Kick-off memo: indoor FPV whoop, 80 mm class

We need a ready-to-fly ducted FPV quadcopter for a brand that sells only through its own web shop. Its buyers learn at home, among chair legs and door frames, and crash many times on the first day. Broken guards, lost packs and cameras knocked out of aim come back as returns. Plan for 10,000 a year at a factory cost of no more than 55 USD, without pack and charger.

Targets:
- 80 mm diagonal between motors; no more than 120 mm long or wide and 30 mm high, antennas included.
- No more than 42 g with its pack; static thrust at least three times its weight.
- Six minutes of gentle flight on one 3.8 V cell, at an average draw of 17 W.
- Camera angle set by hand from level to at least 30 degrees up. It stays as set, and the lens is protected at every angle.
- A 2 m fall on a hard floor, in any attitude, breaks nothing and doesn't throw the pack out.
- Packs change without tools. Owners replace a motor or propeller without soldering.
- Dry rooms, 10 to 35 °C.

Owners have packs, goggles, radios and spares already, so these are fixed:
- Pack: 450 mAh, 59.5 x 15.4 x 6.6 mm, about 12 g, BT2.0 plug.
- Motor mount: three M1.4 on a 6.6 mm circle; propellers for a 1.5 mm shaft.
- Flight controller mount: 25.5 mm square.
- Camera: 14 mm nano size, with an M1.6 hole in each side.
- Analog video on 5.8 GHz, control on 2.4 GHz.

Processes, materials and suppliers are open. Assume that the parcel is dropped on its way, and that nobody reads the instructions before the first flight.

---

**Loads on a craft of 42 g**

At the mass limit, three times the weight is 126 gf, or 31.5 gf per rotor. I size each motor for 33 gf, rounded up to 0.33 N. A fall of 2 m brings 0.042 x 9.81 x 2 = 0.8 J. If the craft stops within 10 mm, everything on it feels about 200 g. So flight loads are small, and crashes set the shape.

**Four discs around a pack**

The pack is 15.4 mm wide and has to lie along the middle. A square layout with an 80 mm diagonal has 56.6 mm sides. With 40 mm propellers, the blade tips would pass 8.3 mm from the centre line, 0.6 mm from the pack's side. I stretch the layout to 60 mm across and 53 mm along, which puts the tips 10 mm out and leaves 2.3 mm. A 45 mm propeller would need less power for its thrust, but it would reach to 7.5 mm and strike the pack.

The width limit leaves 10 mm outside each blade tip. A 10 mm foam hoop and its tip gap don't fit there. A moulded ring about 1 mm thick takes 2.6 mm, gap included.

The plugs under the board are 5.5 mm above the floor. Hung below them, the 6.6 mm pack would reach lower than the motor screws, and the craft would land on its cell. So the pack goes on top, over a flat deck. The rings are cut down to deck level beside it. Beside the camera, where no pack passes, they keep their full height: the blade tips run up to 1.6 mm above deck level, and a finger could reach them over a lowered ring. A round notch of 2.5 mm radius leaves room for each camera screw.

**One moulding for guards, deck and cage**

A carbon plate with clip-on guards and a separate cage is stiff, but it has many pieces and joints to assemble and to break. At 10,000 a year and 55 USD, one injection mould is the better use of money. Rings, motor seats, deck, hoops, bumper and camera cage are therefore one PP piece. Slides in the mould open the arches, and side pins form the ears' holes. PP bends a long way before it breaks, and polycarbonate would make the frame a third heavier.

Each 11 mm seat hangs on two single spokes and a twin rail, which sweep up the outside of the ring. At full thrust a single spoke carries about 0.11 N x 8 mm = 0.9 N mm. On its level part, 1.3 x 1.5 mm, that is about 2 MPa, against some 30 MPa at yield.

**Holding the pack without a strap**

A strap holds well, but it is another piece and has to be threaded at every change. Here the pack slides in from the tail under three hoops. The bay is 7.0 mm high for a 6.6 mm pack. Two foam strips stand 0.5 mm into the pack's room and press it up against the hoops with an estimated 2 N. The corners of its nose stop on the rear legs of the cage.

**A camera that keeps its angle**

The camera hangs between two ears on shoulder screws. Each shoulder is 2.3 mm long and the ear 1.8 mm thick, so a 0.7 mm silicone washer is always squeezed to 0.5 mm, however hard the owner tightens. The pair should hold about 35 N mm, still to be tested. At 200 g the 0.9 g lens, some 6 mm ahead of the pivot, pulls with about 11 N mm. A lug behind the right ear stops the sensor board at 0 and 35 degrees.

**Direct drive at 41,000 rpm**

I estimate that a propeller needs 1.45 mN m at 41,000 rpm for 33 gf, which is 6.2 W at the shaft. That is too much for a brushed motor this small to last. A brushless outrunner wound for 20,000 rpm per volt gives 0.48 mN m per ampere, and iron and bushes take 0.13. So 3.3 A gives 1.45 mN m, and the 4.3 A peak gives 1.9. It needs 41,000 / 20,000 + 3.3 x 0.11 = 2.4 V, well below the cell's 3.8 V, and no reducer.

The stator has nine teeth and a 2 mm stack of stamped sheets. It sits 0.15 mm inside a twelve-pole ring magnet. A steel ring closes the flux, and a spoked aluminium cap lets air through. Since the craft stays in dry rooms, the motor is open. Common ball bearings for a 1.5 mm shaft are 4 mm across and don't fit the 3.4 mm tube, so two sintered bronze bushes carry the shaft. Thrust passes through a clip and a brass washer under the base.

The propellers are moulded in PA6, tough enough to flex on a chair leg, and are pressed on the shaft. They clear the rings by about 1 mm.

**The board goes in cornerwise**

Set square, the holes of the 25.5 mm pattern would lie 22.1 mm from the motor axes, right in the ring walls. Turned by 45 degrees, they fall between the rings. One FR4 board carries processor, gyro, four speed controllers, receiver and video transmitter, which saves boards and wiring. Silicone grommets isolate it. The frame's posts bottom on the belly guard, so the grommets are squeezed by 0.25 mm at each end, whatever the screw torque.

Each motor lead runs between its twin rails to a plug under the board. The video whip leaves at the tail. The receiver's quarter-wave wire, 300 / 2.4 / 4 = 31 mm, hangs below it, clear of the pack. Camera, pack, magnets, bushes, washers, clips, screws, plugs and antennas are bought.

**Assembly and repair**

The motors are screwed to their seats first. The camera rises between the ears from below and gets its two screws. The board follows on its posts, then the motor plugs, the guard and its four screws. Foam strips, propellers and pack come last. To change a motor, the owner removes the guard, one plug and three screws.

**Targets checked**

- Diagonal: met, 80.1 mm.
- Size: met, 105.2 mm wide, about 100 mm long with antenna and pigtail, 26 mm high; the limits are 120 and 30 mm.
- Mass: not shown. 38 g, against 42 g, is an estimate, and the parts on the board have still to be weighed.
- Thrust: to be tested; 4 x 33 gf is 3.5 times the weight.
- Six minutes at 17 W: missed on paper, and to be tested. 0.45 Ah x 3.8 V / 17 W gives 6.0 minutes, with nothing left in the pack. To spare the cell its last fifth, the draw must fall by 3.4 W, to 0.8 x 17 = 13.6 W. The video transmitter, which takes 0.66 A x 5 V = 3.3 W at full power, therefore leaves the factory turned down. This saves only part of the 3.4 W and costs range; propellers that need less power, still to be found, must save the rest.
- Camera range: met, 0 to 35 degrees for the 30 asked. Holding its angle: to be tested.
- Lens protection: met at rest, against a flat surface; in a crash, to be tested. If the arches' front stood 1 mm further back, the upper rim of the lens with the camera level, and the lower one at full tilt, would be 0.2 to 0.3 mm outside it. As drawn, the front is an arc of 11.0 mm radius about a point 0.6 mm from the pivot, and the rim swings at 9.8 mm. So the rim stays 11.0 - 0.6 - 9.8 = 0.6 mm inside at every angle, but more of the arches shows in the picture. A flat wall meets the rings first, and the glass is sunk 0.5 mm. But a hard landing on the cage may bend the arches by more than 0.6 mm, and a chair leg can dip between them and touch the rim. So against a chair leg it is missed: the arches must stand further forward, and be stiffer.
- 2 m fall without breakage: to be tested. Flat on the motor screws, each seat takes 0.042 x 9.81 x 200 / 4 = 21 N, over 60 times full thrust, far past the spokes' yield. They must be thicker, unless the belly guard, 1.5 mm higher, lands in time.
- Pack stays in: missed for hard tail-first hits. Friction on the pack's two faces, an estimated 1 to 2 N in all, holds 9 to 17 times its weight, not 200. I chose this for the quick change, but the tail needs a thumb catch, still to be worked out. A springy stop peaks at about twice its mean, so the catch must hold 2 x 0.012 x 9.81 x 200 = 47 N.
- Pack change without tools, and repair without soldering: met.
- Dry rooms, 10 to 35 °C: to be tested, for the heat of the board above all. It sheds an estimated 1.6 W in still air with the motors stopped, and at full throttle it depends on the propellers' wash. At some 15 W/m²K, its 0.0015 m² would run 71 K above still air: it needs a heat spreader or a lower idle draw.
- Dropped parcel: not shown. The box isn't designed, and must be drop-tested.
- First flight unread: not shown. The pack's plug is keyed, but nobody will read how to bind the radio and arm: the firmware must start ready to bind, and refuse to arm unless the throttle is down.
- Fixed interfaces: met as drawn: 6.6 mm circle, 1.5 mm shaft, 25.5 mm square, 14 mm camera.
- Cost: not costed; to be worked out against 55 USD before release. The one-piece frame, the single board, the bushes and the strapless bay serve it.

Other weak spots: beside the pack the blade tips run above the lowered rings, and only the pack keeps a finger off them, until low fences are drawn there. The power lead is rated for 9 A, and 15 A only in bursts, so the firmware must limit the current. The open belly guard doesn't stop narrow objects, and needs a finer grid. The life of the bushes is unproven, and needs an endurance run. A new propeller goes on with an estimated 50 N, so the motor must be backed from below.

I still have to draw the catch and the stiffer arches, further forward, into the model that follows, and won't release it without them, nor before the draw is down to 13.6 W.

design.py (build123d, millimetres) builds the pieces and their assembly, and ends with product, the parts list, where each made piece names the folder of its shop programs. Its other words: bodies: what moves as one, the first standing still; joins: how the copies of a body hold; joints: a tree, each at 0 in the pose drawn; holds_by: the pair that keeps a setting, or hand, or load; stops: copies that meet at the end of a range; cables: drawn only; order: each copy with the way it comes from, and how far; show: about six seconds of the product at work; comes_out: pulls right out; yearly: how many are made in a year; spec: the ratings, loads, sizes and flows of such a product; turn: leaves its place by turning; drives: what moves each axis; balances: it walks, flies, swims or balances; tolerances: datums, sizes and fits that matter, by piece. Part 1 of 2:

FILE: design.py
"""80 mm one-cell FPV whoop: +x is aft, -y is its left side, and it stands on its motor screws."""

import functools
import math

from build123d import *


# ---- Layout
MOTOR_X, MOTOR_Y = 26.5, 30
DRAFT = 1
FINE_DRAFT = 0.6

# ---- Ducts: (radius, height) about a motor's axis
RING_Z, LIP_Z, LIP_R = 9.8, 14.0, 22.6
RING_INSIDE = ((20.55, RING_Z), (21.0, 12.5), (21.6, 14.15))
RING_OUTSIDE = ((21.5, RING_Z), (21.95, 12.4), (LIP_R, LIP_Z))
RING_CROWN = (22.1, 14.4)
RING_MIDDLE = ((21.0, RING_Z), (21.5, 12.4), (22.1, LIP_Z))
SEAT_Z, SEAT_T, SEAT_D = 2.0, 1.5, 11
SEAT_BORE, SEAT_HOLE = 3.8, 1.55
MOTOR_PCD = 6.6  # whoop motor mount: three M1.4 on a 6.6 circle
MOTOR_HOLE_ANGLE = 60
SPOKE_W, SPOKE_ANGLE, SPOKE_BEND = 1.6, 120, 9.1
SPOKE_FLAT, SPOKE_END_Z = 11.4, RING_Z + 0.2
ROOT_W, ROOT_END = 2.6, 9  # a spoke widens toward the seat
TWIN_W, TWIN_PITCH = 1.1, 3.8
TIES, TIE_SUNK, TIE_T = ((11.6, 12.8), (17.9, 19.0)), 0.1, 0.8
BUTTRESS_R = 23.0

# ---- Links between the rings, and the board's mounts
OUTER_LINK_Y, INNER_LINK_Y, LINK_T, LINK_BOW, LINK_SPAN = 35.1, 23.2, 1.15, 28, 36
BOARD_HOLES = 25.5  # whoop controller mount: 25.5 square
MOUNT_R = BOARD_HOLES / math.sqrt(2)
MOUNT_D, MOUNT_Z = 4.6, 11.4
RIB_W, RIB_ANGLE, RIB_L = 1.0, 20, 9
RISER_L, RISER_Z = 1.2, 12
POST_D, POST_Z, POST_PILOT = 2.8, 5.5, 1.15

# ---- Deck and hoops
DECK_Z, DECK_T = 12.1, 1.3
RAIL_IN, RAIL_OUT, RAIL_END = 8.9, 10.9, 22
NOTCH_LEAN = 5  # the faces at which the rings are cut down to the deck
CROSS_BARS = ((-20.65, 1.9), (0, 1.6), (20, 1.8), (32.6, 2.6))  # x, width
SPINE_X, SPINE_W = -22.9, 4.2  # the tab across the front bar, which carries the front mount
PAD_BARS, PAD_WALL, PAD_SUNK, PAD_GRIP, PAD_BLEND = (1, 3), 0.8, 0.6, 0.1, 1.4  # under the pack two bars widen round a strip of foam, which is pressed into a tight pocket
PAD_L, PAD_W, PAD_T = 10, 3, 1.5  # drawn free: strips and deck give way to the pack, and press it up against the hoops with about 2 N
HOOP_L, HOOP_T, HOOP_CORNER, HOOP_LEAN, HOOP_EDGE = 2.4, 1.6, 2.3, 0.3, 0.45
HOOPS = ((-11.6, RAIL_IN, 10.7), (11.6, RAIL_IN, 10.7), (36.3, 8.3, 10.1))  # x, half widths inside and outside at the foot
JAW_T, JAW_GAP, JAW_Z = 0.9, 0.75, 9.2  # two jaws under the tail bar steady the antenna

# ---- Nose: bumper, camera ears and cage
BUMPER_X, BUMPER_W, BUMPER_BOW = -46.4, 2.1, 48
BUMPER_Z, BUMPER_T, BUMPER_SAG, BUMPER_HALF, BUMPER_EDGE = 9.4, 2.1, 55, 18, 0.5
PIVOT_X, PIVOT_Z = -34.7, 15.5
EAR_IN, EAR_T, EAR_D, EAR_HOLE = 7.1, 1.8, 4.7, 2.2
EAR_FOOT, EAR_KNEE, BRACKET_W = 5.4, 14.5, 3.6
STOP_Y, STOP_TOP, STOP_LAND = 5.5, 16.4, 0.7  # the lug behind the right ear that ends the camera's tilt
ARCH_Y, ARCH_T, ARCH_FOOT, ARCH_HEEL, ARCH_EDGE = 7.6, 2, 9.5, 11.6, 0.3
RING_FLAT_Y, RING_STEP_X, SCREW_ROOM = 7.9, -22.4, 2.5  # beside the camera the rings keep their height, but for a notch round each camera screw
ARCH_OUTSIDE = ((-45.4, ARCH_FOOT), (-45.3, 15.4), (-42.2, 22.7), (-35, 26), (-28.4, 25.3), (-22.7, 23), (-20.7, 21.3), (-19.9, 18.7), (-19.8, ARCH_HEEL))
ARCH_INSIDE = ((-43.35, ARCH_FOOT), (-43.28, 15.4), (-40.9, 21.4), (-34.9, 24.2), (-28.8, 23.6), (-23.6, 21.5), (-22.15, 20.3), (-21.65, 18.5), (-21.6, ARCH_HEEL))
CAGE_BAR, CAGE_BAR_D = (-33.8, 25.15), 1.5

# ---- Motor, size 0802: heights above the seat
BASE_T, BASE_LOBE = 1.4, 1.6
PILOT_D, PILOT_H = 3.7, 0.3
COLLAR_D, TUBE_D, TUBE_H, TUBE_BORE = 4.0, 3.4, 6.1, 2.5
TUBE_FLAT = 0.12  # a flat on the tube and in the sheets clocks the stator to the screw holes
MOTOR_THREAD, MOTOR_PITCH = 1.4, 0.3
BREAK = 0.15
BUSH_L, BUSH_FLANGE_D, BUSH_FLANGE_T, BUSH_BORE, BUSH_PRESS = 1.5, 3.0, 0.2, 1.53, 0.02  # the stator passes over the flange with its flat
WASHER_D, WASHER_T, WASHER_BORE = 2.8, 0.2, 1.6
TEETH, STATOR_D, STATOR_BORE, STATOR_H = 9, 8.3, 3.45, 2.8
SHEETS, SHEET_T = 10, 0.2
PEGS, PEG_D, PEG_H, PEG_R, PEG_GRIP = 3, 0.4, 0.1, 2.22, 0.01  # half-sheared pegs lock each sheet in the next
YOKE_R, TOOTH_W, SHOE_R, SLOT_MOUTH, SLOT_CORNER = 2.2, 0.9, 3.7, 0.8, 0.18
EPOXY_T = 0.06  # the coat between stack and wire
COIL_R, COIL_W, COIL_END, TURNS, TURN_PITCH = 2.45, 1.7, 0.6, 5, 0.23
TERMINAL_R, TERMINAL_W, TERMINAL_H, TERMINAL_T, CROSSOVER_H = 4.2, 2.6, 1.1, 0.8, 1.9
BELL_D, BELL_BORE, BELL_H = 10.5, 9.5, 2.4
MAGNET_BORE, MAGNET_L, GLUE = 8.6, 2.7, 0.01  # one ring, magnetised with twelve poles
PUTTY_T, PUTTY_H, PUTTY_ARC = 0.35, 0.6, 30  # the balancing machine finds each bell's place and amount
END_PLAY = 0.1  # set on each motor: the bell is pressed on its shaft last, down to a feeler gauge
CAP_FOOT, CAP_FLANGE, CAP_RIM, CAP_TOP = 5.2, 5.8, 6.1, 8.1
CAP_FLOOR = TUBE_H + BUSH_FLANGE_T + END_PLAY + WASHER_T
CAP_BORE, CAP_FLOOR_D, CAP_FLAT_D, CAP_CROWN = 8.6, 7.6, 4.4, (3.9, 7.5)
CAP_SPOKES, WINDOW_R, WINDOW_CORNER, WINDOW_ANGLE = 5, 2.0, 1.4, 57
SHAFT_D, SHAFT_FOOT, SHAFT_TOP, CAP_HOLE = 1.5, -1.75, 12.8, 1.48
CLIP_D, CLIP_T, GROOVE_D, GROOVE_W = 3.2, 0.3, 1.2, 0.4  # DIN 6799, size 1.2
CLIP_H = -PILOT_H - BUSH_FLANGE_T - WASHER_T - CLIP_T
SCREW_L, SCREW_HEAD_D, SCREW_HEAD_T = 3, 2.5, 0.5

# ---- Propeller: heights above the foot of its hub
HUB_D, HUB_H, HUB_EDGE = 5, SHAFT_TOP - CAP_TOP, 0.3
HUB_BORE, HUB_MOUTH, HUB_LEAD = 1.45, 1.8, 1.3  # above its lead-in the bore grips the shaft, also when the nylon is damp and warm
HUB_BORE_BAND = (-0.04, 0.025)  # gauged dry; the propellers are conditioned in damp air before they are pressed on
BLADE = (  # span; leading edge (y, z); trailing edge (y, z); thickness
    (0.8, (-2.0, 3.2), (1.7, 0.8), 1.2),
    (3.5, (-3.8, 3.7), (1.45, 0.9), 1.1),
    (7, (-5.2, 3.9), (1.0, 1.2), 0.95),
    (11.5, (-5.5, 3.95), (0.65, 1.65), 0.85),
    (16, (-4.5, 3.8), (0.5, 2.1), 0.8),
    (19.9, (-2.0, 3.4), (0.35, 2.55), 0.7),
)
BLADE_EDGE, BLADE_CAMBER, BLADE_ANGLE = 0.35, 0.06, 45

# ---- Controller board: its own axes lie along its edges, 45 degrees from the craft's
BOARD_TURN, BOARD_Z, BOARD_T = 45, 7.1, 1.0
BOARD_WAIST, BOARD_EAR, BOARD_HOLE, BOARD_BLEND = 13.3, 2.85, 3.7, 8
POWER_HOLES, POWER_HOLE_D = ((4.4, -11.6), (7.2, -11.6)), 1.5  # plus, minus
GROMMET_D, GROMMET_Z = 4.6, 5.9
GROMMET_SQUEEZE = 0.25  # drawn free: frame and guard press so far into each end
# Molex Pico-EZmate 78171-0003 and its plug 78172-0003: three pins at 1.2, pressed in from above, the wires leave level
SOCKET_W, SOCKET_D, SOCKET_H, SOCKET_WALL, SOCKET_BACK, SOCKET_FLOOR = 5.4, 4.5, 1.4, 0.6, 0.9, 0.25
PLUG_PITCH, PLUG_TOP, PLUG_NECK, PLUG_GRIP, WIRE_H = 1.2, 1.55, 3.4, 0.04, 0.9
SOCKET_MOUTH, SOCKET_SHIFT = 13, 4.4
COAX_AT = (9.15, 8.3)
COAX_D, COAX_H, COAX_PLUG_D, COAX_PLUG_H = 2.0, 1.25, 2.8, 2.5  # U.FL
ANTENNA_D, ANTENNA_Y, ANTENNA_END = 0.8, 3.4, 50.3
# The receiver's antenna, a quarter wave of wire, hangs under the tail, clear of pack, board and coaxial cable
AERIAL_AT, AERIAL_HOLE, AERIAL_D, AERIAL_L, AERIAL_Y, AERIAL_Z = (12.25, -7.5), 0.6, 0.5, 31, 8, 4.2

# ---- Belly guard
GUARD_Z, GUARD_T, GUARD_W, GUARD_SPOKE = 1.5, 1.5, 2.0, 2.0
GUARD_SIDE, GUARD_CORNER, GUARD_WAIST, GUARD_ROUND, GUARD_BLEND = 19.8, 7.4, 17.2, 3.6, 0.6
BOSS_D, BOSS_FLOOR, BOSS_POCKET, BOSS_HOLE, BOSS_RAMP = 4.4, 1.0, 2.9, 1.6, 5.2

# ---- Camera, 14 mm nano size: it looks along its own -x, and the pivot is its origin
TILT, TILT_RANGE = 10, (0, 35)
CAMERA_W, CAMERA_BACK, CAMERA_SKIRT, CAMERA_FRONT, CAMERA_FACE = 14, 2.5, 1.7, 0.4, 12
CAMERA_BOSS_D, CAMERA_THREAD, CAMERA_THREAD_L = 3.7, 1.6, 2.9
CAMERA_RIB_X, CAMERA_RIB_TOP, CAMERA_RIB_FOOT, CAMERA_BLEND, SENSOR_T = -0.7, 1.9, 4.4, 0.4, 0.6
BARREL_D, BARREL_END, LENS_THREAD = 9.4, -1.9, 8
LOCK_D, LOCK_T, LOCK_RIBS = 9.9, 1.4, 60
LENS_D, LENS_HEAD, LENS_END, GLASS_D, PUPIL_D = 10.9, -5.6, -8.3, 8, 3.2
CAMERA_SOCKET = (3.8, 8.2, 3.2)
CAMERA_SOCKET_Y, CAMERA_PLUG_Y = -2.8, -1.3
NOSE_L, NOSE_W, NOSE_T, NOSE_KEY, NOSE_PROUD, NOSE_PITCH = 2.5, 4.4, 2, 0.25, 1.3, 1.25  # the camera's own plug
CAMERA_SCREW_L, CAMERA_HEAD_D, CAMERA_HEAD_T, CAMERA_PITCH, HEAD_GROOVE = 4.3, 3.8, 1.5, 0.35, 0.12
SHOULDER_D, SHOULDER_L = 2, 2.3  # the screw's shoulder seats on the camera and turns in the ear
FRICTION_D, FRICTION_T = 4.2, 0.7  # drawn free: the screw squeezes it to 0.5

# ---- Pack and its BT2.0 plug
PACK_X = ARCH_OUTSIDE[-1][0]  # the corners of its nose stop on the arches' rear legs
PACK_Z, PACK_L, PACK_W, PACK_T = 12.5, 59.5, 15.4, 6.6
PACK_CAP_L, PACK_TAPE, PACK_SEAM, PACK_NOSE = 7, 0.1, 0.6, 2.4
HOOP_Z = PACK_Z + PACK_T
POWER_PLUG_AT, POWER_PLUG_SIZE = (32, -8.6, 7.1), (3.5, 4.8, 2.7)
# BT2.0: two 1.0 pins at 2.0 pitch, shrouded on the craft, and sunk sockets on the pack; two bevelled corners key the shroud
POWER_PIN_D, POWER_PIN_PITCH, POWER_PIN_L = 1.0, 2.0, 2.1
SHROUD_DEPTH, SHROUD_WALL, SHROUD_KEY, SHROUD_PLAY = 2.6, 0.4, 0.6, 0.05
GRIP_L, GRIP_INSET, GRIP_GROOVES = 4.5, 0.2, 3  # the pack's half, by which it is pulled

# ---- Wires
POWER_WIRE, MOTOR_WIRE, CAMERA_WIRE = 1.3, 0.8, 0.5
POWER_TINNED, POWER_SAG_Z = 1.45, 5.2
POWER_LEVEL_X = 22.5
TWIST_R, TWIST_PITCH, FAN_L, LEAD_Z = 0.5, 9.5, 2.8, (3.4, 3.1, 2.55)
CAMERA_LEAD_Y = 5.4
PIGTAIL_X, PIGTAIL_Y, PIGTAIL_Z = 49.4, -6.7, 16.6

# Front right, front left, rear left, rear right: place, the way to the middle, and +1 for anticlockwise
CORNERS = [(sx * MOTOR_X, sy * MOTOR_Y, math.degrees(math.atan2(-sy * MOTOR_Y, -sx * MOTOR_X)), sx * sy) for sx, sy in ((-1, 1), (-1, -1), (1, -1), (1, 1))]
DUCTS = [Location((x, y, 0), turn) for x, y, turn, _ in CORNERS]
MOUNTS = [(MOUNT_R, 0), (0, MOUNT_R), (-MOUNT_R, 0), (0, -MOUNT_R)]
PAD_SEATS = [Pos(CROSS_BARS[bar][0], 0, DECK_Z - PAD_SUNK) for bar in PAD_BARS]
UP = (Align.CENTER, Align.CENTER, Align.MIN)
DOWN = (Align.CENTER, Align.CENTER, Align.MAX)


def lean(height, angle=DRAFT):
    return height * math.tan(math.radians(angle))


def turned(*points):
    """The solid of revolution of an outline of (radius, height) points."""
    with BuildPart() as solid:
        with BuildSketch(Plane.XZ):
            Polygon(*points, align=None)
        revolve(axis=Axis.Z)
    return solid.part


def prism(plane, points, reach):
    """An outline on a plane, drawn out to both sides."""
    with BuildPart() as solid:
        with BuildSketch(plane):
            Polygon(*points, align=None)
        extrude(amount=reach, both=True)
    return solid.part


def rib(place, length, width, low, high):
    """A straight rib along the x of its place, drafted toward its underside."""
    foot = width / 2 - lean(high - low, FINE_DRAFT)
    return place * prism(Plane.YZ.offset(length / 2), ((-foot, low), (foot, low), (width / 2, high), (-width / 2, high)), length / 2)


# ======================================================== Frame


def spoke_point(radius, depth=0.0):
    """The point of a spoke's bend at this radius, so far under its upper face."""
    return radius, SEAT_Z + SPOKE_BEND - math.sqrt((SPOKE_BEND + depth) ** 2 - (radius - SPOKE_FLAT) ** 2)


def spoke_end(depth):
    """The top of a spoke's bend, so far under its upper face."""
    return SPOKE_FLAT + math.sqrt((SPOKE_BEND + depth) ** 2 - (SEAT_Z + SPOKE_BEND - SPOKE_END_Z) ** 2), SPOKE_END_Z


def spoke_bowl():
    """The bowl that all spokes lie in: level from the seat, round the bend, and up the ring's outer wall."""
    root = SEAT_D / 2 - 1
    with BuildPart() as bowl:
        with BuildSketch(Plane.XZ):
            with BuildLine():
                Polyline((SPOKE_FLAT, SEAT_Z), (root, SEAT_Z), (root, SEAT_Z - SEAT_T), (SPOKE_FLAT, SEAT_Z - SEAT_T))
                RadiusArc((SPOKE_FLAT, SEAT_Z - SEAT_T), spoke_end(SEAT_T), -(SPOKE_BEND + SEAT_T))
                Polyline(spoke_end(SEAT_T), (LIP_R - 0.2, LIP_Z - 0.1), RING_MIDDLE[1], (RING_MIDDLE[0][0], SPOKE_END_Z), spoke_end(0))
                RadiusArc(spoke_end(0), (SPOKE_FLAT, SEAT_Z), SPOKE_BEND)
            make_face()
        revolve(axis=Axis.Z)
    return bowl.part


@functools.cache
def duct():
    """Guard ring, spokes and motor seat; the twin rail lies along +x."""
    with BuildPart() as part:
        with BuildSketch(Plane.XZ):
            with BuildLine():
                ThreePointArc(*RING_INSIDE)
                ThreePointArc(RING_INSIDE[2], RING_CROWN, RING_OUTSIDE[2])
                ThreePointArc(*RING_OUTSIDE)
                Line(RING_INSIDE[0], RING_OUTSIDE[0])
            make_face()
        revolve(axis=Axis.Z)
        bowl = spoke_bowl()
        for turn, shift, width in ((SPOKE_ANGLE, 0, SPOKE_W), (-SPOKE_ANGLE, 0, SPOKE_W), (0, TWIN_PITCH / 2, TWIN_W), (0, -TWIN_PITCH / 2, TWIN_W)):
            add(bowl & rib(Location((0, shift, 0), turn), BUTTRESS_R, width, 0, LIP_Z))
        for start, end in TIES:
            add(prism(Plane.XZ, (spoke_point(start, TIE_SUNK), spoke_point(end, TIE_SUNK), spoke_point(end, TIE_SUNK + TIE_T), spoke_point(start, TIE_SUNK + TIE_T)), TWIN_PITCH / 2))
        with BuildSketch(Plane.XY.offset(SEAT_Z)):
            with Locations(Rot(0, 0, SPOKE_ANGLE), Rot(0, 0, -SPOKE_ANGLE)):
                Polygon((SEAT_D / 2 - 1, -ROOT_W / 2), (ROOT_END, 0.1 - SPOKE_W / 2), (ROOT_END, SPOKE_W / 2 - 0.1), (SEAT_D / 2 - 1, ROOT_W / 2), align=None)
        extrude(amount=-SEAT_T)
        with Locations((0, 0, SEAT_Z - SEAT_T)):
            Cone(SEAT_D / 2 - lean(SEAT_T), SEAT_D / 2, SEAT_T, align=UP)
        with BuildSketch(Plane.XY.offset(SEAT_Z)):
            Circle(SEAT_BORE / 2)
            with PolarLocations(MOTOR_PCD / 2, 3, MOTOR_HOLE_ANGLE):
                Circle(SEAT_HOLE / 2)
        extrude(amount=-SEAT_T, mode=Mode.SUBTRACT)
    return part.part


def lane():
    """The room over the deck, to which the rings are cut down."""
    wide = RAIL_OUT + lean(HOOP_Z - DECK_Z, NOTCH_LEAN)
    return prism(Plane.YZ, ((-RAIL_OUT, DECK_Z), (RAIL_OUT, DECK_Z), (wide, HOOP_Z), (-wide, HOOP_Z)), 3 * MOTOR_X)


def pad_bed(x, width):
    """The wide middle of a cross bar, in which a strip of foam lies."""
    wide, long = PAD_W / 2 - PAD_GRIP + PAD_WALL, PAD_L / 2 - PAD_GRIP
    half = ((width / 4, -long - PAD_WALL - PAD_BLEND), (wide, -long - PAD_WALL / 2), (wide, long + PAD_WALL / 2), (width / 4, long + PAD_WALL + PAD_BLEND))
    return prism(Plane((x, 0, DECK_Z - DECK_T / 2)), (*half, *((-u, v) for u, v in half[::-1])), DECK_T / 2)


def link(y, bow, inner_face):
    """A bowed wall between two rings; bow is +1 if its middle is nearest the deck, inner_face the sense of that face's draft."""
    taper, centre = lean(LIP_Z - RING_Z, FINE_DRAFT), y + bow * LINK_BOW
    inside, outside = LINK_BOW + bow * LINK_T / 2, LINK_BOW - bow * LINK_T / 2
    with BuildPart() as wall:
        with BuildSketch(Plane.XZ.rotated((0, 0, -90 * bow - LINK_SPAN / 2))):
            Polygon((inside, LIP_Z), (outside, LIP_Z), (outside + bow * taper, RING_Z), (inside - bow * taper * inner_face, RING_Z), align=None)
        revolve(axis=Axis.Z, revolution_arc=LINK_SPAN)
    return Pos(0, centre) * wall.part


def hoop_wedge(x):
    """The drafted slab from which a hoop is cut."""
    top = HOOP_Z + 2 * HOOP_T
    narrow = HOOP_L / 2 - lean(top - DECK_Z)
    return prism(Plane.XZ, ((x - HOOP_L / 2, DECK_Z), (x + HOOP_L / 2, DECK_Z), (x + narrow, top), (x - narrow, top)), 2 * RAIL_OUT)


def hoop(x, inside, outside):
    with BuildPart() as part:
        with BuildSketch(Plane.YZ.offset(x)) as outline:
            Polygon((-outside, DECK_Z), (outside, DECK_Z), (outside - 2 * HOOP_LEAN, HOOP_Z + HOOP_T), (2 * HOOP_LEAN - outside, HOOP_Z + HOOP_T), align=None)
            fillet(outline.vertices().group_by(Axis.Y)[-1], HOOP_CORNER)
            Polygon((-inside, DECK_Z), (inside, DECK_Z), (inside - HOOP_LEAN, HOOP_Z), (HOOP_LEAN - inside, HOOP_Z), align=None, mode=Mode.SUBTRACT)
            fillet([v for v in outline.vertices() if abs(v.Y - HOOP_Z) < 1e-6], HOOP_CORNER - HOOP_T)
        extrude(amount=HOOP_L, both=True)
        add(hoop_wedge(x), mode=Mode.INTERSECT)
        fillet([e for e in part.edges() if e.bounding_box().size.X < HOOP_L / 2 and e.bounding_box().max.Z > DECK_Z + 1], HOOP_EDGE)
    return part.part


def bumper_sag(radius):
    """A roller along x, whose underside is concentric with the bumper's sag."""
    with BuildPart() as roller:
        with Locations((BUMPER_X, 0, BUMPER_Z + BUMPER_SAG)):
            Cylinder(radius, 24, rotation=(0, 90, 0))
    return roller.part


def bumper_wall():
    """The bumper's bow in plan, at full height."""
    taper = lean(LIP_Z - SEAT_Z, FINE_DRAFT)
    span = 2 * math.degrees(math.asin(BUMPER_HALF / BUMPER_BOW))
    with BuildPart() as wall:
        with BuildSketch(Plane.XZ.rotated((0, 0, 180 - span / 2))):
            Polygon((BUMPER_BOW, LIP_Z), (BUMPER_BOW - BUMPER_W, LIP_Z), (BUMPER_BOW - BUMPER_W + taper, SEAT_Z), (BUMPER_BOW - taper, SEAT_Z), align=None)
        revolve(axis=Axis.Z, revolution_arc=span)
    return Pos(BUMPER_X + BUMPER_BOW, 0) * wall.part


def bumper():
    with BuildPart() as part:
        add(bumper_wall() & bumper_sag(BUMPER_SAG + BUMPER_T))
        add(bumper_sag(BUMPER_SAG), mode=Mode.SUBTRACT)
        fillet(part.edges().sort_by(lambda e: e.center().X + e.center().Z)[0], BUMPER_EDGE)
    return part.part


def ear_face(z):
    """The y of an ear's inner face, which leans in toward its top."""
    return EAR_IN - lean(z - PIVOT_Z, FINE_DRAFT)


def ear():
    """The camera's ear, which stands on its bracket and meets the ring at its rear edge."""
    low, top, front, rear = DECK_Z - DECK_T, PIVOT_Z + EAR_D, PIVOT_X - EAR_FOOT / 2, PIVOT_X + EAR_FOOT / 2
    with BuildPart() as part:
        with BuildSketch(Plane.XZ.offset(-EAR_IN)):
            with BuildLine():
                flanks = Polyline((PIVOT_X - EAR_D / 2, PIVOT_Z + 0.3), (front, EAR_KNEE), (front, low), (rear, low), (rear, EAR_KNEE), (PIVOT_X + EAR_D / 2, PIVOT_Z + 0.3))
                TangentArc(flanks @ 1, flanks @ 0, tangent=flanks % 1)
            make_face()
            with Locations((PIVOT_X, PIVOT_Z)):
                Circle(EAR_HOLE / 2, mode=Mode.SUBTRACT)
        extrude(amount=2 * EAR_T, both=True)
        add(prism(Plane.YZ, ((ear_face(low), low), (EAR_IN + EAR_T, low), (EAR_IN + EAR_T, top), (ear_face(top), top)), 2 * MOTOR_X), mode=Mode.INTERSECT)
    return part.part


def tilt_stop():
    """The sensor board's back meets the upright facet when level, and the leaning one at full tilt."""
    full, low, back = TILT_RANGE[1], DECK_Z - DECK_T, CAMERA_BACK + SENSOR_T
    front, knee = PIVOT_X + back, PIVOT_Z - lean(back, full / 2)
    peak, outside = front + lean(STOP_TOP - knee, full), EAR_IN + EAR_T
    heel = peak + STOP_LAND + lean(STOP_TOP - EAR_KNEE)
    section = ((STOP_Y + lean(EAR_KNEE - low), low), (outside, low), (outside, STOP_TOP), (STOP_Y + lean(STOP_TOP - EAR_KNEE), STOP_TOP), (STOP_Y, EAR_KNEE))
    with BuildPart() as stop:
        add(prism(Plane.XZ.offset(-EAR_IN), ((front, low), (front, knee), (peak, STOP_TOP), (peak + STOP_LAND, STOP_TOP), (heel, EAR_KNEE), (heel - lean(EAR_KNEE - low), low)), 2 * EAR_T))
        add(prism(Plane.YZ.offset(front), section, EAR_FOOT), mode=Mode.INTERSECT)
        web = ((ear_face(low), low), (outside, low), (outside, knee), (ear_face(knee), knee))
        add(prism(Plane.YZ.offset(front), web, back - EAR_FOOT / 2))
    return stop.part


def arch_line(points):
    """Front leg, three arcs and rear leg."""
    with BuildLine() as line:
        Line(*points[:2])
        for k in (1, 3, 5):
            ThreePointArc(*points[k:k + 3])
        Line(*points[7:])
    return line.line


def arch():
    """The right arch of the camera's cage, from the bumper to the deck."""
    top = ARCH_OUTSIDE[3][1] + 1
    narrow = ARCH_T / 2 - lean(top - ARCH_FOOT, FINE_DRAFT)
    with BuildPart() as part:
        with BuildSketch(Plane.XZ.offset(-ARCH_Y)):
            with BuildLine():
                add(arch_line(ARCH_OUTSIDE))
                add(arch_line(ARCH_INSIDE))
                Line(ARCH_OUTSIDE[0], ARCH_INSIDE[0])
                Line(ARCH_OUTSIDE[-1], ARCH_INSIDE[-1])
            make_face()
        extrude(amount=ARCH_T, both=True)
        add(prism(Plane.YZ, ((ARCH_Y - ARCH_T / 2, ARCH_FOOT - 1), (ARCH_Y + ARCH_T / 2, ARCH_FOOT - 1), (ARCH_Y + narrow, top), (ARCH_Y - narrow, top)), 2 * MOTOR_X), mode=Mode.INTERSECT)
        fillet([e for e in part.edges() if all((round(v.X, 2), round(v.Z, 2)) in ARCH_OUTSIDE for v in e.vertices()) and e.length > ARCH_T], ARCH_EDGE)
    return part.part


def mount(top):
    """A boss of the frame with the post that a grommet sits on."""
    tip = POST_D / 2 - lean(RING_Z - POST_Z, FINE_DRAFT)
    return turned((0, top), (MOUNT_D / 2, top), (MOUNT_D / 2 - lean(top - RING_Z), RING_Z), (POST_D / 2, RING_Z), (tip, POST_Z + 0.3), (tip - 0.2, POST_Z), (0, POST_Z))


@functools.cache
def make_frame():
    ring_room = turned((0, 0), (RING_MIDDLE[0][0], 0), *RING_MIDDLE, (0, LIP_Z))
    buttress = turned((0, 0), (BUTTRESS_R, 0), (BUTTRESS_R, RING_Z), (LIP_R, LIP_Z), (0, LIP_Z))
    with BuildPart() as frame:
        # Right side: rails, links, the board's mount on its three ribs, and the ear's bracket
        add(rib(Location((-RAIL_END, (RAIL_IN + RAIL_OUT) / 2, 0)), 2 * RAIL_END, RAIL_OUT - RAIL_IN, DECK_Z - DECK_T, DECK_Z))
        tail_x, tail_in, _ = HOOPS[-1]
        add(rib(Location((CROSS_BARS[-1][0], (tail_in + RAIL_OUT) / 2, 0)), tail_x + HOOP_L / 2 - CROSS_BARS[-1][0], RAIL_OUT - tail_in, DECK_Z - DECK_T, DECK_Z))
        add(link(OUTER_LINK_Y, 1, 1))
        add(link(INNER_LINK_Y, -1, -1))
        add(Pos(0, MOUNT_R) * mount(MOUNT_Z))
        add(rib(Location((0, MOUNT_R, 0), 90), INNER_LINK_Y - MOUNT_R, RIB_W, RING_Z, MOUNT_Z))
        add(prism(Plane.YZ, ((INNER_LINK_Y - RISER_L, MOUNT_Z), (INNER_LINK_Y, MOUNT_Z), (INNER_LINK_Y, RISER_Z), (INNER_LINK_Y - RISER_L / 2, RISER_Z)), RIB_W / 2))
        for turn, place in ((180 - RIB_ANGLE, DUCTS[0]), (RIB_ANGLE, DUCTS[3])):
            wall = rib(Location((0, MOUNT_R, 0), turn), RIB_L, RIB_W, RING_Z, LIP_Z)
            add(split(wall, Plane.XY.offset(MOUNT_Z), Keep.BOTTOM, mode=Mode.PRIVATE))
            add(wall & (place * buttress))
        with Locations((PIVOT_X, EAR_IN + EAR_T / 2, DECK_Z)):
            Box(EAR_FOOT, BRACKET_W, DECK_T, align=(Align.CENTER, Align.MIN, Align.MAX))
        mirror(about=Plane.XZ)

        # Across: deck bars with their tab and beds, the front and rear mounts, the antenna's jaws, and the bumper with its buttresses
        for x, width in CROSS_BARS:
            add(rib(Location((x, -RAIL_OUT, 0), 90), 2 * RAIL_OUT, width, DECK_Z - DECK_T, DECK_Z))
        add(rib(Location((SPINE_X, 0, 0)), -MOUNT_R - SPINE_X, SPINE_W, DECK_Z - DECK_T, DECK_Z))
        for bar in PAD_BARS:
            add(pad_bed(*CROSS_BARS[bar]))
        with Locations((MOUNT_R, 0), (-MOUNT_R, 0)):
            add(mount(DECK_Z))
        for side in (1, -1):
            add(rib(Location((CROSS_BARS[-1][0] - CROSS_BARS[-1][1] / 2 + 0.2, ANTENNA_Y + side * (JAW_GAP + JAW_T) / 2, 0)), CROSS_BARS[-1][1] - 0.4, JAW_T, JAW_Z, DECK_Z - DECK_T))
        add(bumper())
        for place in DUCTS[:2]:
            add(bumper_wall() & bumper_sag(BUMPER_SAG + BUMPER_T) & (place * buttress))

        # The four ducts
        with Locations(*DUCTS):
            add(ring_room, mode=Mode.SUBTRACT)
        whole, pack_room = DUCTS[0] * duct(), lane()
        screw_room = Pos(PIVOT_X, 0, PIVOT_Z) * Cylinder(SCREW_ROOM, 4 * RAIL_OUT, rotation=(90, 0, 0), mode=Mode.PRIVATE)
        front = whole - Pos(RING_STEP_X + 3 * MOTOR_X, 0) * pack_room
        front = front - Box(4 * MOTOR_X, 2 * RING_FLAT_Y, HOOP_Z, align=UP, mode=Mode.PRIVATE) - screw_room
        right = [front, (whole - pack_room).mirror(Plane.YZ)]
        add(right + [ring.mirror(Plane.XZ) for ring in right])
        with Locations(*[(x, y, POST_Z) for x, y in MOUNTS]):
            Cone(POST_PILOT / 2, POST_PILOT / 2 - lean(DECK_Z - POST_Z, FINE_DRAFT), DECK_Z - POST_Z, align=UP, mode=Mode.SUBTRACT)

        # The pack's bay: the pockets for its pads, and the hoops
        with Locations(*PAD_SEATS):
            Box(PAD_W - 2 * PAD_GRIP, PAD_L - 2 * PAD_GRIP, PAD_SUNK, align=UP, mode=Mode.SUBTRACT)
        for sizes in HOOPS:
            add(hoop(*sizes))

        # The camera's cage and ears
        side = [arch(), ear()]
        add(side + [shape.mirror(Plane.XZ) for shape in side])
        add(tilt_stop())
        with Locations((CAGE_BAR[0], 0, CAGE_BAR[1])):
            Cylinder(CAGE_BAR_D / 2, 2 * ARCH_Y, rotation=(90, 0, 0))
    return frame.part


# ======================================================== Belly guard


def guard_outline(inset):
    """An octagon with hollow diagonal sides, so far inside the guard's edge."""
    side, corner = GUARD_SIDE - inset, GUARD_CORNER - inset * math.tan(math.radians(27))
    waist = (GUARD_WAIST - inset) / math.sqrt(2)
    with BuildSketch() as outline:
        with BuildLine():
            for turn in range(0, 360, 90):
                points = [Vector(p).rotate(Axis.Z, turn) for p in ((side, -corner), (side, corner), (waist, waist), (corner, side))]
                Line(*points[:2])
                ThreePointArc(*points[1:])
        make_face()
        fillet(outline.vertices(), GUARD_ROUND - inset)
    return outline.sketch


@functools.cache
def make_guard():
    top, floor = GUARD_Z + GUARD_T, POST_Z - BOSS_FLOOR
    with BuildPart() as guard:
        with BuildSketch(Plane.XY.offset(GUARD_Z)) as plan:
            add(guard_outline(0))
            add(guard_outline(GUARD_W), mode=Mode.SUBTRACT)
            for turn in (45, -45):
                Rectangle(2 * GUARD_WAIST - GUARD_W, GUARD_SPOKE, rotation=turn)
            fillet([v for v in plan.vertices() if abs(abs(v.X) - abs(v.Y)) < GUARD_W and math.hypot(v.X, v.Y) < GUARD_WAIST - GUARD_W / 2], GUARD_BLEND)
        extrude(amount=GUARD_T)
        with PolarLocations(MOUNT_R, 4):
            add(turned((0, GUARD_Z), (BOSS_D / 2 + lean(GROMMET_Z - GUARD_Z), GUARD_Z), (BOSS_D / 2, GROMMET_Z), (0, GROMMET_Z)))
            add(Pos(GUARD_SIDE - GUARD_W / 2 - MOUNT_R, 0) * prism(Plane.YZ, ((-BOSS_RAMP, top), (BOSS_RAMP, top), (1.6, floor + 0.6), (-1.6, floor + 0.6)), GUARD_W / 2 - 0.3))
            # Pocket for the screw's head, its hole, and the pilot for the post
            add(turned((0, GUARD_Z), (BOSS_POCKET / 2 + lean(floor - GUARD_Z), GUARD_Z), (BOSS_POCKET / 2, floor), (BOSS_HOLE / 2, floor), (BOSS_HOLE / 2, POST_Z),
                       (POST_D / 2, POST_Z), (POST_D / 2 + 0.2, GROMMET_Z), (0, GROMMET_Z)), mode=Mode.SUBTRACT)
    return guard.part


# ======================================================== Propellers


def blade_line(row, rise=0.0, belly=0.0):
    """Leading edge, middle and trailing edge of a blade section's camber line, lifted by rise, and by belly in the middle."""
    span, (y0, z0), (y1, z1), _ = row
    return [(span, y0, z0 + rise), (span, (y0 + y1) / 2, (z0 + z1) / 2 + BLADE_CAMBER * (y1 - y0) + belly), (span, y1, z1 + rise)]


def blade_section(row):
    upper, lower = (blade_line(row, way * BLADE_EDGE / 2, way * row[3] / 2) for way in (1, -1))
    return Face(Wire([Edge.make_spline(upper), Edge.make_line(upper[2], lower[2]), Edge.make_spline(lower[::-1]), Edge.make_line(lower[0], upper[0])]))


@functools.cache
def make_propeller_cw():
    with BuildPart() as propeller:
        Cone(HUB_D / 2, HUB_D / 2 - lean(HUB_H, FINE_DRAFT), HUB_H, align=UP)
        fillet(propeller.edges().sort_by(Axis.Z)[-1], HUB_EDGE)
        with PolarLocations(0, 2):
            add(Solid.make_loft([blade_section(row).outer_wire() for row in BLADE]))
        Hole(HUB_BORE / 2)
        Cone(HUB_MOUTH / 2, HUB_BORE / 2, HUB_LEAD, align=UP, mode=Mode.SUBTRACT)
    return propeller.part


def make_propeller_ccw():
    with BuildPart() as propeller:
        add(make_propeller_cw())
        mirror(about=Plane.XZ, mode=Mode.REPLACE)
    return propeller.part


# ======================================================== Motor: many of its pieces are drawn at their height over the seat

BASE_HOLES = [(MOTOR_PCD / 2 * math.cos(a), MOTOR_PCD / 2 * math.sin(a)) for a in (math.radians(MOTOR_HOLE_ANGLE + 120 * k) for k in range(3))]


def make_motor_base():
    with BuildPart() as base:
        with BuildSketch():
            Polygon(*BASE_HOLES, align=None)
            offset(amount=BASE_LOBE)
            with Locations(*BASE_HOLES):
                Circle(MOTOR_THREAD / 2, mode=Mode.SUBTRACT)
        extrude(amount=BASE_T)
        Cylinder(PILOT_D / 2, PILOT_H, align=DOWN)
        Cylinder(COLLAR_D / 2, STATOR_H, align=UP)
        Cylinder(TUBE_D / 2, TUBE_H, align=UP)
        chamfer(base.edges().group_by(Axis.Z)[0] + base.edges().group_by(Axis.Z)[-1], BREAK)
        with Locations((TUBE_FLAT - TUBE_D / 2, 0, STATOR_H)):
            Box(TUBE_D, TUBE_D, TUBE_H, align=(Align.MAX, Align.CENTER, Align.MIN), mode=Mode.SUBTRACT)
        Hole(TUBE_BORE / 2)
    return base.part


def stator_slot():
    """The slot between two teeth, centred on +x and open to the outside."""
    with BuildSketch() as slot:
        Circle(SHOE_R)
        Circle(YOKE_R, mode=Mode.SUBTRACT)
        for way in (1, -1):
            with Locations(Rot(0, 0, way * 180 / TEETH) * Pos(0, -way * TOOTH_W / 2)):
                Rectangle(2 * STATOR_D, STATOR_D, align=(Align.CENTER, Align.MIN if way > 0 else Align.MAX), mode=Mode.SUBTRACT)
        fillet(slot.vertices(), SLOT_CORNER)
        with Locations((SHOE_R, 0)):
            Rectangle(2 * (STATOR_D / 2 - SHOE_R) + 1, SLOT_MOUTH)
    return slot.sketch


def stator_plan():
    with BuildSketch() as plan:
        Circle(STATOR_D / 2)
        with PolarLocations(0, TEETH):
            add(stator_slot(), mode=Mode.SUBTRACT)
    return plan.sketch


PEG_PLACES = [(PEG_R * math.cos(a), PEG_R * math.sin(a)) for a in (math.pi * (2 * k + 1) / PEGS for k in range(PEGS))]


def make_lamination():
    with BuildPart() as lamination:
        extrude(stator_plan(), amount=SHEET_T)
        with BuildSketch():
            Circle(STATOR_BORE / 2)
            split(bisect_by=Plane.YZ.offset(TUBE_FLAT - STATOR_BORE / 2))
        extrude(amount=SHEET_T, mode=Mode.SUBTRACT)
        with Locations(*PEG_PLACES):
            Cylinder(PEG_D / 2, SHEET_T + PEG_H, align=UP)
            Cylinder((PEG_D - PEG_GRIP) / 2, PEG_H, align=UP, mode=Mode.SUBTRACT)
    return lamination.part


def make_insulation():
    """The epoxy on the stack's ends and in its slots; bore and rim are masked."""
    stack = SHEETS * SHEET_T
    with BuildPart() as coat:
        with BuildSketch(Plane.XY.offset(STATOR_H - EPOXY_T)):
            add(stator_plan())
            offset(amount=EPOXY_T)
            Circle(STATOR_D / 2 - EPOXY_T, mode=Mode.INTERSECT)
            Circle(COLLAR_D / 2 + EPOXY_T, mode=Mode.SUBTRACT)
            with Locations(*PEG_PLACES):
                Circle(PEG_D / 2, mode=Mode.SUBTRACT)
        extrude(amount=stack + 2 * EPOXY_T)
        extrude(Pos(0, 0, STATOR_H) * stator_plan(), amount=stack, mode=Mode.SUBTRACT)
    return coat.part


def make_winding():
    stack = SHEETS * SHEET_T
    middle, high = STATOR_H + stack / 2, stack + 2 * COIL_END
    with BuildPart() as coil:
        with BuildSketch(Plane.YZ.offset(COIL_R)):
            with Locations((0, middle)):
                RectangleRounded(COIL_W - 0.2, high - 0.2, 0.4)
        extrude(amount=TURNS * TURN_PITCH - 0.08)
        with BuildSketch(*[Plane.YZ.offset(COIL_R + k * TURN_PITCH) for k in range(TURNS)]):
            with Locations((0, middle)):
                RectangleRounded(COIL_W, high, 0.5)
        extrude(amount=TURN_PITCH - 0.08)
        with Locations((0, 0, middle)):
            Box(STATOR_D, TOOTH_W + 2 * EPOXY_T, stack + 2 * EPOXY_T, mode=Mode.SUBTRACT)
    with BuildPart() as winding:
        with PolarLocations(0, TEETH, 180 / TEETH):
            add(coil.part)
        # The crossovers between the coils, and the three sleeved tails that drop past the base's edge to the leads, are drawn as one
        add(turned((COIL_R + 0.05, CROSSOVER_H), (COIL_R + 0.6, CROSSOVER_H), (COIL_R + 0.6, STATOR_H - 0.4), (COIL_R + 0.05, STATOR_H - 0.4)))
        drop = MOTOR_PCD / 4 + BASE_LOBE + 0.3
        add(prism(Plane.XZ, ((COIL_R + 0.1, CROSSOVER_H), (drop, CROSSOVER_H), (drop, TERMINAL_H), (TERMINAL_R, TERMINAL_H), (TERMINAL_R, TERMINAL_H + TERMINAL_T),
                             (drop, CROSSOVER_H + 0.25), (COIL_R + 0.1, CROSSOVER_H + 0.25)), TERMINAL_W / 2))
    return winding.part


def make_bush():
    with BuildPart() as bush:
        Cylinder(BUSH_FLANGE_D / 2, BUSH_FLANGE_T, align=UP)
        Cylinder((TUBE_BORE + BUSH_PRESS) / 2, BUSH_L, align=DOWN)
        chamfer(bush.edges().group_by(Axis.Z)[0], BREAK)
        Hole(BUSH_BORE / 2)
    return bush.part


def make_washer():
    with BuildPart() as washer:
        Cylinder(WASHER_D / 2, WASHER_T, align=UP)
        Hole(WASHER_BORE / 2)
    return washer.part


def make_clip():
    with BuildPart() as clip:
        with BuildSketch():
            Circle(CLIP_D / 2)
            Circle(GROOVE_D / 2, mode=Mode.SUBTRACT)
            Polygon((0, 0.5), (0.5, 0.5), (CLIP_D / 2, 0.9), (CLIP_D / 2, -0.9), (0.5, -0.5), (0, -0.5), align=None, mode=Mode.SUBTRACT)
        extrude(amount=CLIP_T)
    return clip.part


def make_bell_cap():
    spigot = BELL_BORE / 2 - GLUE
    with BuildPart() as cap:
        with BuildSketch(Plane.XZ):
            with BuildLine():
                Polyline((CAP_FLAT_D / 2, CAP_TOP), (CAP_HOLE / 2, CAP_TOP), (CAP_HOLE / 2, CAP_FLOOR), (CAP_FLOOR_D / 2, CAP_FLOOR), (CAP_BORE / 2, CAP_RIM - 0.1), (CAP_BORE / 2, CAP_FOOT),
                         (spigot - BREAK, CAP_FOOT), (spigot, CAP_FOOT + BREAK), (spigot, CAP_FLANGE), (BELL_D / 2, CAP_FLANGE), (BELL_D / 2, CAP_RIM))
                ThreePointArc((BELL_D / 2, CAP_RIM), CAP_CROWN, (CAP_FLAT_D / 2, CAP_TOP))
            make_face()
        revolve(axis=Axis.Z)
        with BuildSketch(Plane.XY.offset(CAP_RIM)):
            with PolarLocations(0, CAP_SPOKES):
                add(cap_window())
        extrude(amount=CAP_TOP - CAP_RIM, mode=Mode.SUBTRACT)
    return cap.part


WINDOW_APEX = WINDOW_R + WINDOW_CORNER - WINDOW_CORNER / math.sin(math.radians(WINDOW_ANGLE / 2))


def cap_window():
    """The wedge between two spokes, centred on +x."""
    reach = BELL_D / 2
    with BuildSketch() as window:
        Polygon((WINDOW_APEX, 0), (reach, -lean(reach - WINDOW_APEX, WINDOW_ANGLE / 2)), (reach + 1, 0), (reach, lean(reach - WINDOW_APEX, WINDOW_ANGLE / 2)), align=None)
        fillet(window.vertices().sort_by(Axis.X)[0], WINDOW_CORNER)
    return window.sketch

def make_flux_ring():
    with BuildPart() as ring:
        with BuildSketch(Plane.XY.offset(BELL_H)):
            Circle(BELL_D / 2)
            Circle(BELL_BORE / 2, mode=Mode.SUBTRACT)
        extrude(amount=CAP_FLANGE - BELL_H)
    return ring.part


def make_magnet():
    with BuildPart() as magnet:
        with BuildSketch(Plane.XY.offset(CAP_FOOT)):
            Circle(BELL_BORE / 2 - GLUE)
            Circle(MAGNET_BORE / 2, mode=Mode.SUBTRACT)
        extrude(amount=-MAGNET_L)
    return magnet.part


def make_putty():
    with BuildPart() as putty:
        with BuildSketch(Plane.XZ.rotated((0, 0, -PUTTY_ARC / 2))):
            with Locations((CAP_BORE / 2, CAP_RIM - 0.2)):
                Rectangle(PUTTY_T, PUTTY_H, align=Align.MAX)
        revolve(axis=Axis.Z, revolution_arc=PUTTY_ARC)
    return putty.part


def make_shaft():
    with BuildPart() as shaft:
        with Locations((0, 0, SHAFT_FOOT)):
            Cylinder(SHAFT_D / 2, SHAFT_TOP - SHAFT_FOOT, align=UP)
        chamfer(shaft.edges().filter_by(GeomType.CIRCLE), BREAK)
        with BuildSketch(Plane.XY.offset(CLIP_H)):
            Circle(SHAFT_D)
            Circle(GROOVE_D / 2, mode=Mode.SUBTRACT)
        extrude(amount=GROOVE_W, mode=Mode.SUBTRACT)
    return shaft.part


# ======================================================== Screws


def cross_head_screw(thread, length, head_d, head_t, point):
    with BuildPart() as screw:
        Cylinder(head_d / 2, head_t, align=UP)
        fillet(screw.edges().sort_by(Axis.Z)[-1], head_t / 3)
        Cylinder(thread / 2, length, align=DOWN)
        chamfer(screw.edges().sort_by(Axis.Z)[0], point)
        with BuildSketch(Plane.XY.offset(head_t)):
            Rectangle(thread, 0.35)
            Rectangle(0.35, thread)
        extrude(amount=-0.7 * head_t, mode=Mode.SUBTRACT)
    return screw.part


def make_motor_screw():
    return cross_head_screw(MOTOR_THREAD, SCREW_L, SCREW_HEAD_D, SCREW_HEAD_T, BREAK)


def make_board_screw():
    return cross_head_screw(1.4, 5, 2.7, 1.15, 0.5)


def make_camera_screw():
    with BuildPart() as screw:
        Cylinder(CAMERA_HEAD_D / 2, CAMERA_HEAD_T, align=UP)
        Cylinder(SHOULDER_D / 2, SHOULDER_L, align=DOWN)
        Cylinder(CAMERA_THREAD / 2, CAMERA_SCREW_L, align=DOWN)
        chamfer(screw.edges().sort_by(Axis.Z)[0], 0.2)
        fillet(screw.edges().sort_by(Axis.Z)[-1], BREAK)
        with Locations((0, 0, CAMERA_HEAD_T / 2)):
            Torus(CAMERA_HEAD_D / 2, HEAD_GROOVE, mode=Mode.SUBTRACT)
        with BuildSketch(Plane.XY.offset(CAMERA_HEAD_T)):
            RegularPolygon(0.75, 6, major_radius=False)
        extrude(amount=-1, mode=Mode.SUBTRACT)
    return screw.part


def make_friction_washer():
    with BuildPart() as washer:
        Cylinder(FRICTION_D / 2, FRICTION_T, align=DOWN)
        Hole(SHOULDER_D / 2)
    return washer.part


# ======================================================== Controller


def board_outline():
    with BuildSketch() as outline:
        Rectangle(2 * BOARD_WAIST, 2 * BOARD_WAIST)
        with GridLocations(BOARD_HOLES, BOARD_HOLES, 2, 2):
            Circle(BOARD_EAR)
        fillet([v for v in outline.vertices() if abs(max(abs(v.X), abs(v.Y)) - BOARD_WAIST) < 1e-6], BOARD_BLEND)
        with GridLocations(BOARD_HOLES, BOARD_HOLES, 2, 2):
            Circle(BOARD_HOLE / 2, mode=Mode.SUBTRACT)
    return outline.sketch


def make_board():
    with BuildPart() as board:
        extrude(board_outline(), amount=BOARD_T)
        with Locations(*POWER_HOLES):
            Hole(POWER_HOLE_D / 2)
        with Locations(AERIAL_AT):
            Hole(AERIAL_HOLE / 2)
    return board.part


def make_grommet():
    with BuildPart() as grommet:
        with Locations((0, 0, GROMMET_Z - GROMMET_SQUEEZE)):
            Cylinder(GROMMET_D / 2, RING_Z - GROMMET_Z + 2 * GROMMET_SQUEEZE, align=UP)
        fillet(grommet.edges().filter_by(GeomType.CIRCLE), 0.5)
        with BuildSketch(Plane.XY.offset(BOARD_Z)):
            Circle(GROMMET_D)
            Circle(BOARD_HOLE / 2, mode=Mode.SUBTRACT)
        extrude(amount=BOARD_T, mode=Mode.SUBTRACT)
        Cylinder((POST_D - GROMMET_SQUEEZE) / 2, LIP_Z, align=UP, mode=Mode.SUBTRACT)
    return grommet.part


def plug_plan(grip=0.0):
    """A plug seen from above, with the neck from which its wires leave at x = 0; it is also the pocket in a socket."""
    with BuildSketch(Plane.XY.offset(SOCKET_FLOOR)) as plan:
        Rectangle(SOCKET_D - SOCKET_BACK, PLUG_NECK, align=(Align.MAX, Align.CENTER))
        with Locations((-SOCKET_WALL, 0)):
            Rectangle(SOCKET_D - SOCKET_BACK - SOCKET_WALL, SOCKET_W - 2 * SOCKET_WALL + grip, align=(Align.MAX, Align.CENTER))
    return plan.sketch


def make_socket():
    """It stands on z = 0, with its mouth at x = 0."""
    with BuildPart() as socket:
        Box(SOCKET_D, SOCKET_W, SOCKET_H, align=(Align.MAX, Align.CENTER, Align.MIN))
        extrude(plug_plan(), amount=SOCKET_H, mode=Mode.SUBTRACT)
    return socket.part


def make_plug():
    with BuildPart() as plug:
        extrude(plug_plan(PLUG_GRIP), amount=PLUG_TOP - SOCKET_FLOOR)
        chamfer(plug.faces().sort_by(Axis.Z)[0].edges(), BREAK)
    return plug.part


def make_coax_socket():
    with BuildPart() as socket:
        Box(2.6, 2.6, 0.35, align=UP)
        Cylinder(COAX_D / 2, COAX_H, align=UP)
    return socket.part


ANTENNA_H = COAX_PLUG_H - 0.6
CRIMP_L = 3.4


def make_coax_plug():
    """Right-angle plug over its socket; the cable leaves along +x."""
    with BuildPart() as plug:
        with Locations((0, 0, 0.5)):
            Cylinder(COAX_PLUG_D / 2, COAX_PLUG_H - 0.5, align=UP)
        with Locations((0, 0, ANTENNA_H)):
            Box(CRIMP_L, 1.5, 1.2, align=(Align.MIN, Align.CENTER, Align.CENTER))
        Cylinder(COAX_D / 2, COAX_H, align=UP, mode=Mode.SUBTRACT)
    return plug.part


BOARD = Location((0, 0, BOARD_Z), BOARD_TURN)
COAX_PLUG = BOARD * Location((*COAX_AT, BOARD_T), -90)


def make_antenna():
    start = (COAX_PLUG * Pos(CRIMP_L, 0, ANTENNA_H)).position
    knee = Vector(start.X + start.Y - ANTENNA_Y, ANTENNA_Y, start.Z)
    with BuildPart() as antenna:
        with BuildLine() as path:
            FilletPolyline(start, knee, (ANTENNA_END, ANTENNA_Y, start.Z), radius=6)
        with BuildSketch(Plane(start, z_dir=knee - start)):
            Circle(ANTENNA_D / 2)
        sweep(path=path.line)
    return antenna.part


def make_aerial():
    foot = (BOARD * Pos(*AERIAL_AT, BOARD_T + 0.3)).position
    bend = Vector(foot.X, foot.Y, AERIAL_Z)
    knee = Vector(foot.X + AERIAL_Y - foot.Y, AERIAL_Y, AERIAL_Z)
    with BuildPart() as aerial:
        with BuildLine() as path:
            FilletPolyline(foot, bend, knee, knee + (AERIAL_L - (BOARD_Z - AERIAL_Z) - (knee - bend).length, 0, 0), radius=1.5)
        with BuildSketch(Plane(foot)):
            Circle(AERIAL_D / 2)
        sweep(path=path.line)
    return aerial.part


# ======================================================== Camera


def camera_rib():
    """The rib from corner to corner, in which the sensor board's two screws sit."""
    with BuildPart() as part:
        for x, size in ((CAMERA_SKIRT, CAMERA_W), (CAMERA_RIB_X, CAMERA_FACE + 0.6)):
            with BuildSketch(Plane.YZ.offset(x)):
                RectangleRounded(size, size, 0.5)
        loft(ruled=True)
        half = ((CAMERA_SKIRT, CAMERA_RIB_FOOT / 2), (CAMERA_RIB_X, CAMERA_RIB_TOP / 2))
        add(prism(Plane.XY.rotated((-45, 0, 0)), (*half, *((x, -y) for x, y in half[::-1])), CAMERA_W), mode=Mode.INTERSECT)
    return part.part


def camera_barrel():
    """The lens's barrel, and the two pivot bosses that blend into it."""
    with BuildPart() as part:
        with BuildSketch(Plane.YZ.offset(CAMERA_BACK + 1)):
            Circle(BARREL_D / 2)
        extrude(amount=-2 * (CAMERA_BACK + 1))
        Cylinder(CAMERA_BOSS_D / 2, 2 * EAR_IN, rotation=(90, 0, 0))
        fillet(part.edges().filter_by(GeomType.BSPLINE), CAMERA_BLEND)
        with Locations((BARREL_END, 0, 0)):
            Box(CAMERA_SKIRT + 0.4 - BARREL_END, 2 * CAMERA_W, CAMERA_W, align=(Align.MIN, Align.CENTER, Align.CENTER), mode=Mode.INTERSECT)
    return part.part


def make_camera_housing():
    with BuildPart() as housing:
        for x, size in ((CAMERA_BACK, CAMERA_W), (CAMERA_SKIRT, CAMERA_W), (CAMERA_FRONT, CAMERA_FACE)):
            with BuildSketch(Plane.YZ.offset(x)):
                RectangleRounded(size, size, 0.5)
        loft(ruled=True)
        add(camera_rib())
        add(camera_barrel())
        with BuildSketch(Plane.YZ.offset(BARREL_END)):
            Circle(LENS_THREAD / 2)
        extrude(amount=-1, mode=Mode.SUBTRACT)
        with Locations(Plane.XZ.offset(EAR_IN), Plane.ZX.offset(EAR_IN)):
            Hole(CAMERA_THREAD / 2, CAMERA_THREAD_L)
    return housing.part


def make_lens():
    with BuildPart() as lens:
        with BuildSketch(Plane.YZ.offset(BARREL_END)):
            Circle(LOCK_D / 2)
            with PolarLocations(LOCK_D / 2, LOCK_RIBS):
                RegularPolygon(0.18, 4, mode=Mode.SUBTRACT)
        extrude(amount=-LOCK_T)
        with BuildSketch():
            Polygon((BARREL_END - LOCK_T, 0), (BARREL_END - LOCK_T, LENS_THREAD / 2), (LENS_HEAD + 1.1, LENS_THREAD / 2), (LENS_HEAD + 1, 4.6), (LENS_HEAD + 0.5, 4.6), (LENS_HEAD, LENS_D / 2),
                    (LENS_END + 0.2, LENS_D / 2), (LENS_END, LENS_D / 2 - 0.2), (LENS_END, GLASS_D / 2 + 0.15), (LENS_END + 0.3, GLASS_D / 2), (LENS_END + 1.5, GLASS_D / 2), (LENS_END + 1.5, 0), align=None)
        revolve(axis=Axis.X)
    return lens.part


def make_lens_glass():
    with BuildPart() as glass:
        with BuildSketch():
            with BuildLine():
                Polyline((LENS_END + 0.5, 0), (LENS_END + 1.5, 0), (LENS_END + 1.5, GLASS_D / 2), (LENS_END + 0.8, GLASS_D / 2), (LENS_END + 0.7, PUPIL_D / 2 + 0.3), (LENS_END + 1, PUPIL_D / 2))
                TangentArc((LENS_END + 0.5, 0), (LENS_END + 1, PUPIL_D / 2), tangent=(0, 1))
            make_face()
        revolve(axis=Axis.X)
    return glass.part


def make_sensor_board():
    with BuildPart() as board:
        with BuildSketch(Plane.YZ.offset(CAMERA_BACK)):
            RectangleRounded(CAMERA_W, CAMERA_W, 0.5)
        extrude(amount=SENSOR_T)
    return board.part


CAMERA_MOUTH = Location((CAMERA_BACK + SENSOR_T + CAMERA_SOCKET[0] / 2, CAMERA_PLUG_Y, CAMERA_W / 2 - CAMERA_SOCKET[2]), (0, 90, 0))


def plug_nose(length, grip=0.0):
    """The keyed nose of the camera's plug, from x = 0 toward -x, and the room for it in the socket."""
    with BuildPart() as nose:
        with BuildSketch(Plane.YZ):
            Rectangle(NOSE_W + grip, NOSE_T)
            with Locations((0, NOSE_T / 2)):
                Rectangle(1, 2 * NOSE_KEY)
        extrude(amount=-length)
    return nose.part


def make_camera_plug():
    with BuildPart() as plug:
        add(plug_nose(NOSE_L, PLUG_GRIP))
        chamfer(plug.faces().sort_by(Axis.X)[0].edges().filter_by(Axis.Z).sort_by(SortBy.LENGTH)[-2:], 0.2)
        Box(NOSE_PROUD, NOSE_W + 0.6, NOSE_T, align=(Align.MIN, Align.CENTER, Align.CENTER))
    return plug.part


def make_camera_socket():
    with BuildPart() as socket:
        with Locations((CAMERA_BACK + SENSOR_T, CAMERA_SOCKET_Y, CAMERA_W / 2)):
            Box(*CAMERA_SOCKET, align=(Align.MIN, Align.CENTER, Align.MAX))
        with Locations((CAMERA_BACK + SENSOR_T + 1.4, CAMERA_SOCKET_Y + 2.6, CAMERA_W / 2)):
            Box(1.2, 1, 0.6, mode=Mode.SUBTRACT)
        with Locations((CAMERA_BACK + SENSOR_T + 2, CAMERA_SOCKET_Y + 0.4, CAMERA_W / 2)):
            Box(4, 0.2, 0.4, mode=Mode.SUBTRACT)
        with Locations(CAMERA_MOUTH):
            add(plug_nose(NOSE_L + 0.1), mode=Mode.SUBTRACT)
    return socket.part


# ======================================================== Pack


def make_cell():
    """Pouch cell with its two side seams folded up; its nose is at x = 0."""
    with BuildPart() as cell:
        with BuildSketch(Plane.XZ) as side:
            Rectangle(PACK_L - PACK_CAP_L, PACK_T, align=Align.MIN)
            fillet(side.vertices().group_by(Axis.X)[0], PACK_NOSE)
        extrude(amount=PACK_W / 2 - PACK_SEAM, both=True)
        with BuildSketch(Plane.YZ):
            with Locations((PACK_W / 2 - PACK_SEAM, PACK_T / 2 - 0.2), (PACK_SEAM - PACK_W / 2, PACK_T / 2 - 0.2)):
                RectangleRounded(2 * PACK_SEAM, PACK_T - 1.2, 0.5)
        extrude(amount=PACK_L - PACK_CAP_L)
    return cell.part


def make_cell_cap():
    with BuildPart() as cap:
        with BuildSketch(Plane.YZ.offset(PACK_L - PACK_CAP_L)):
            RectangleRounded(PACK_W + 2 * PACK_TAPE, PACK_T, 0.8, align=(Align.CENTER, Align.MIN))
        extrude(amount=PACK_CAP_L)
        fillet(cap.faces().sort_by(Axis.X)[-1].edges(), 0.5)
    return cap.part


def make_pack_pad():
    with BuildPart() as pad:
        Box(PAD_W, PAD_L, PAD_T, align=UP)
    return pad.part
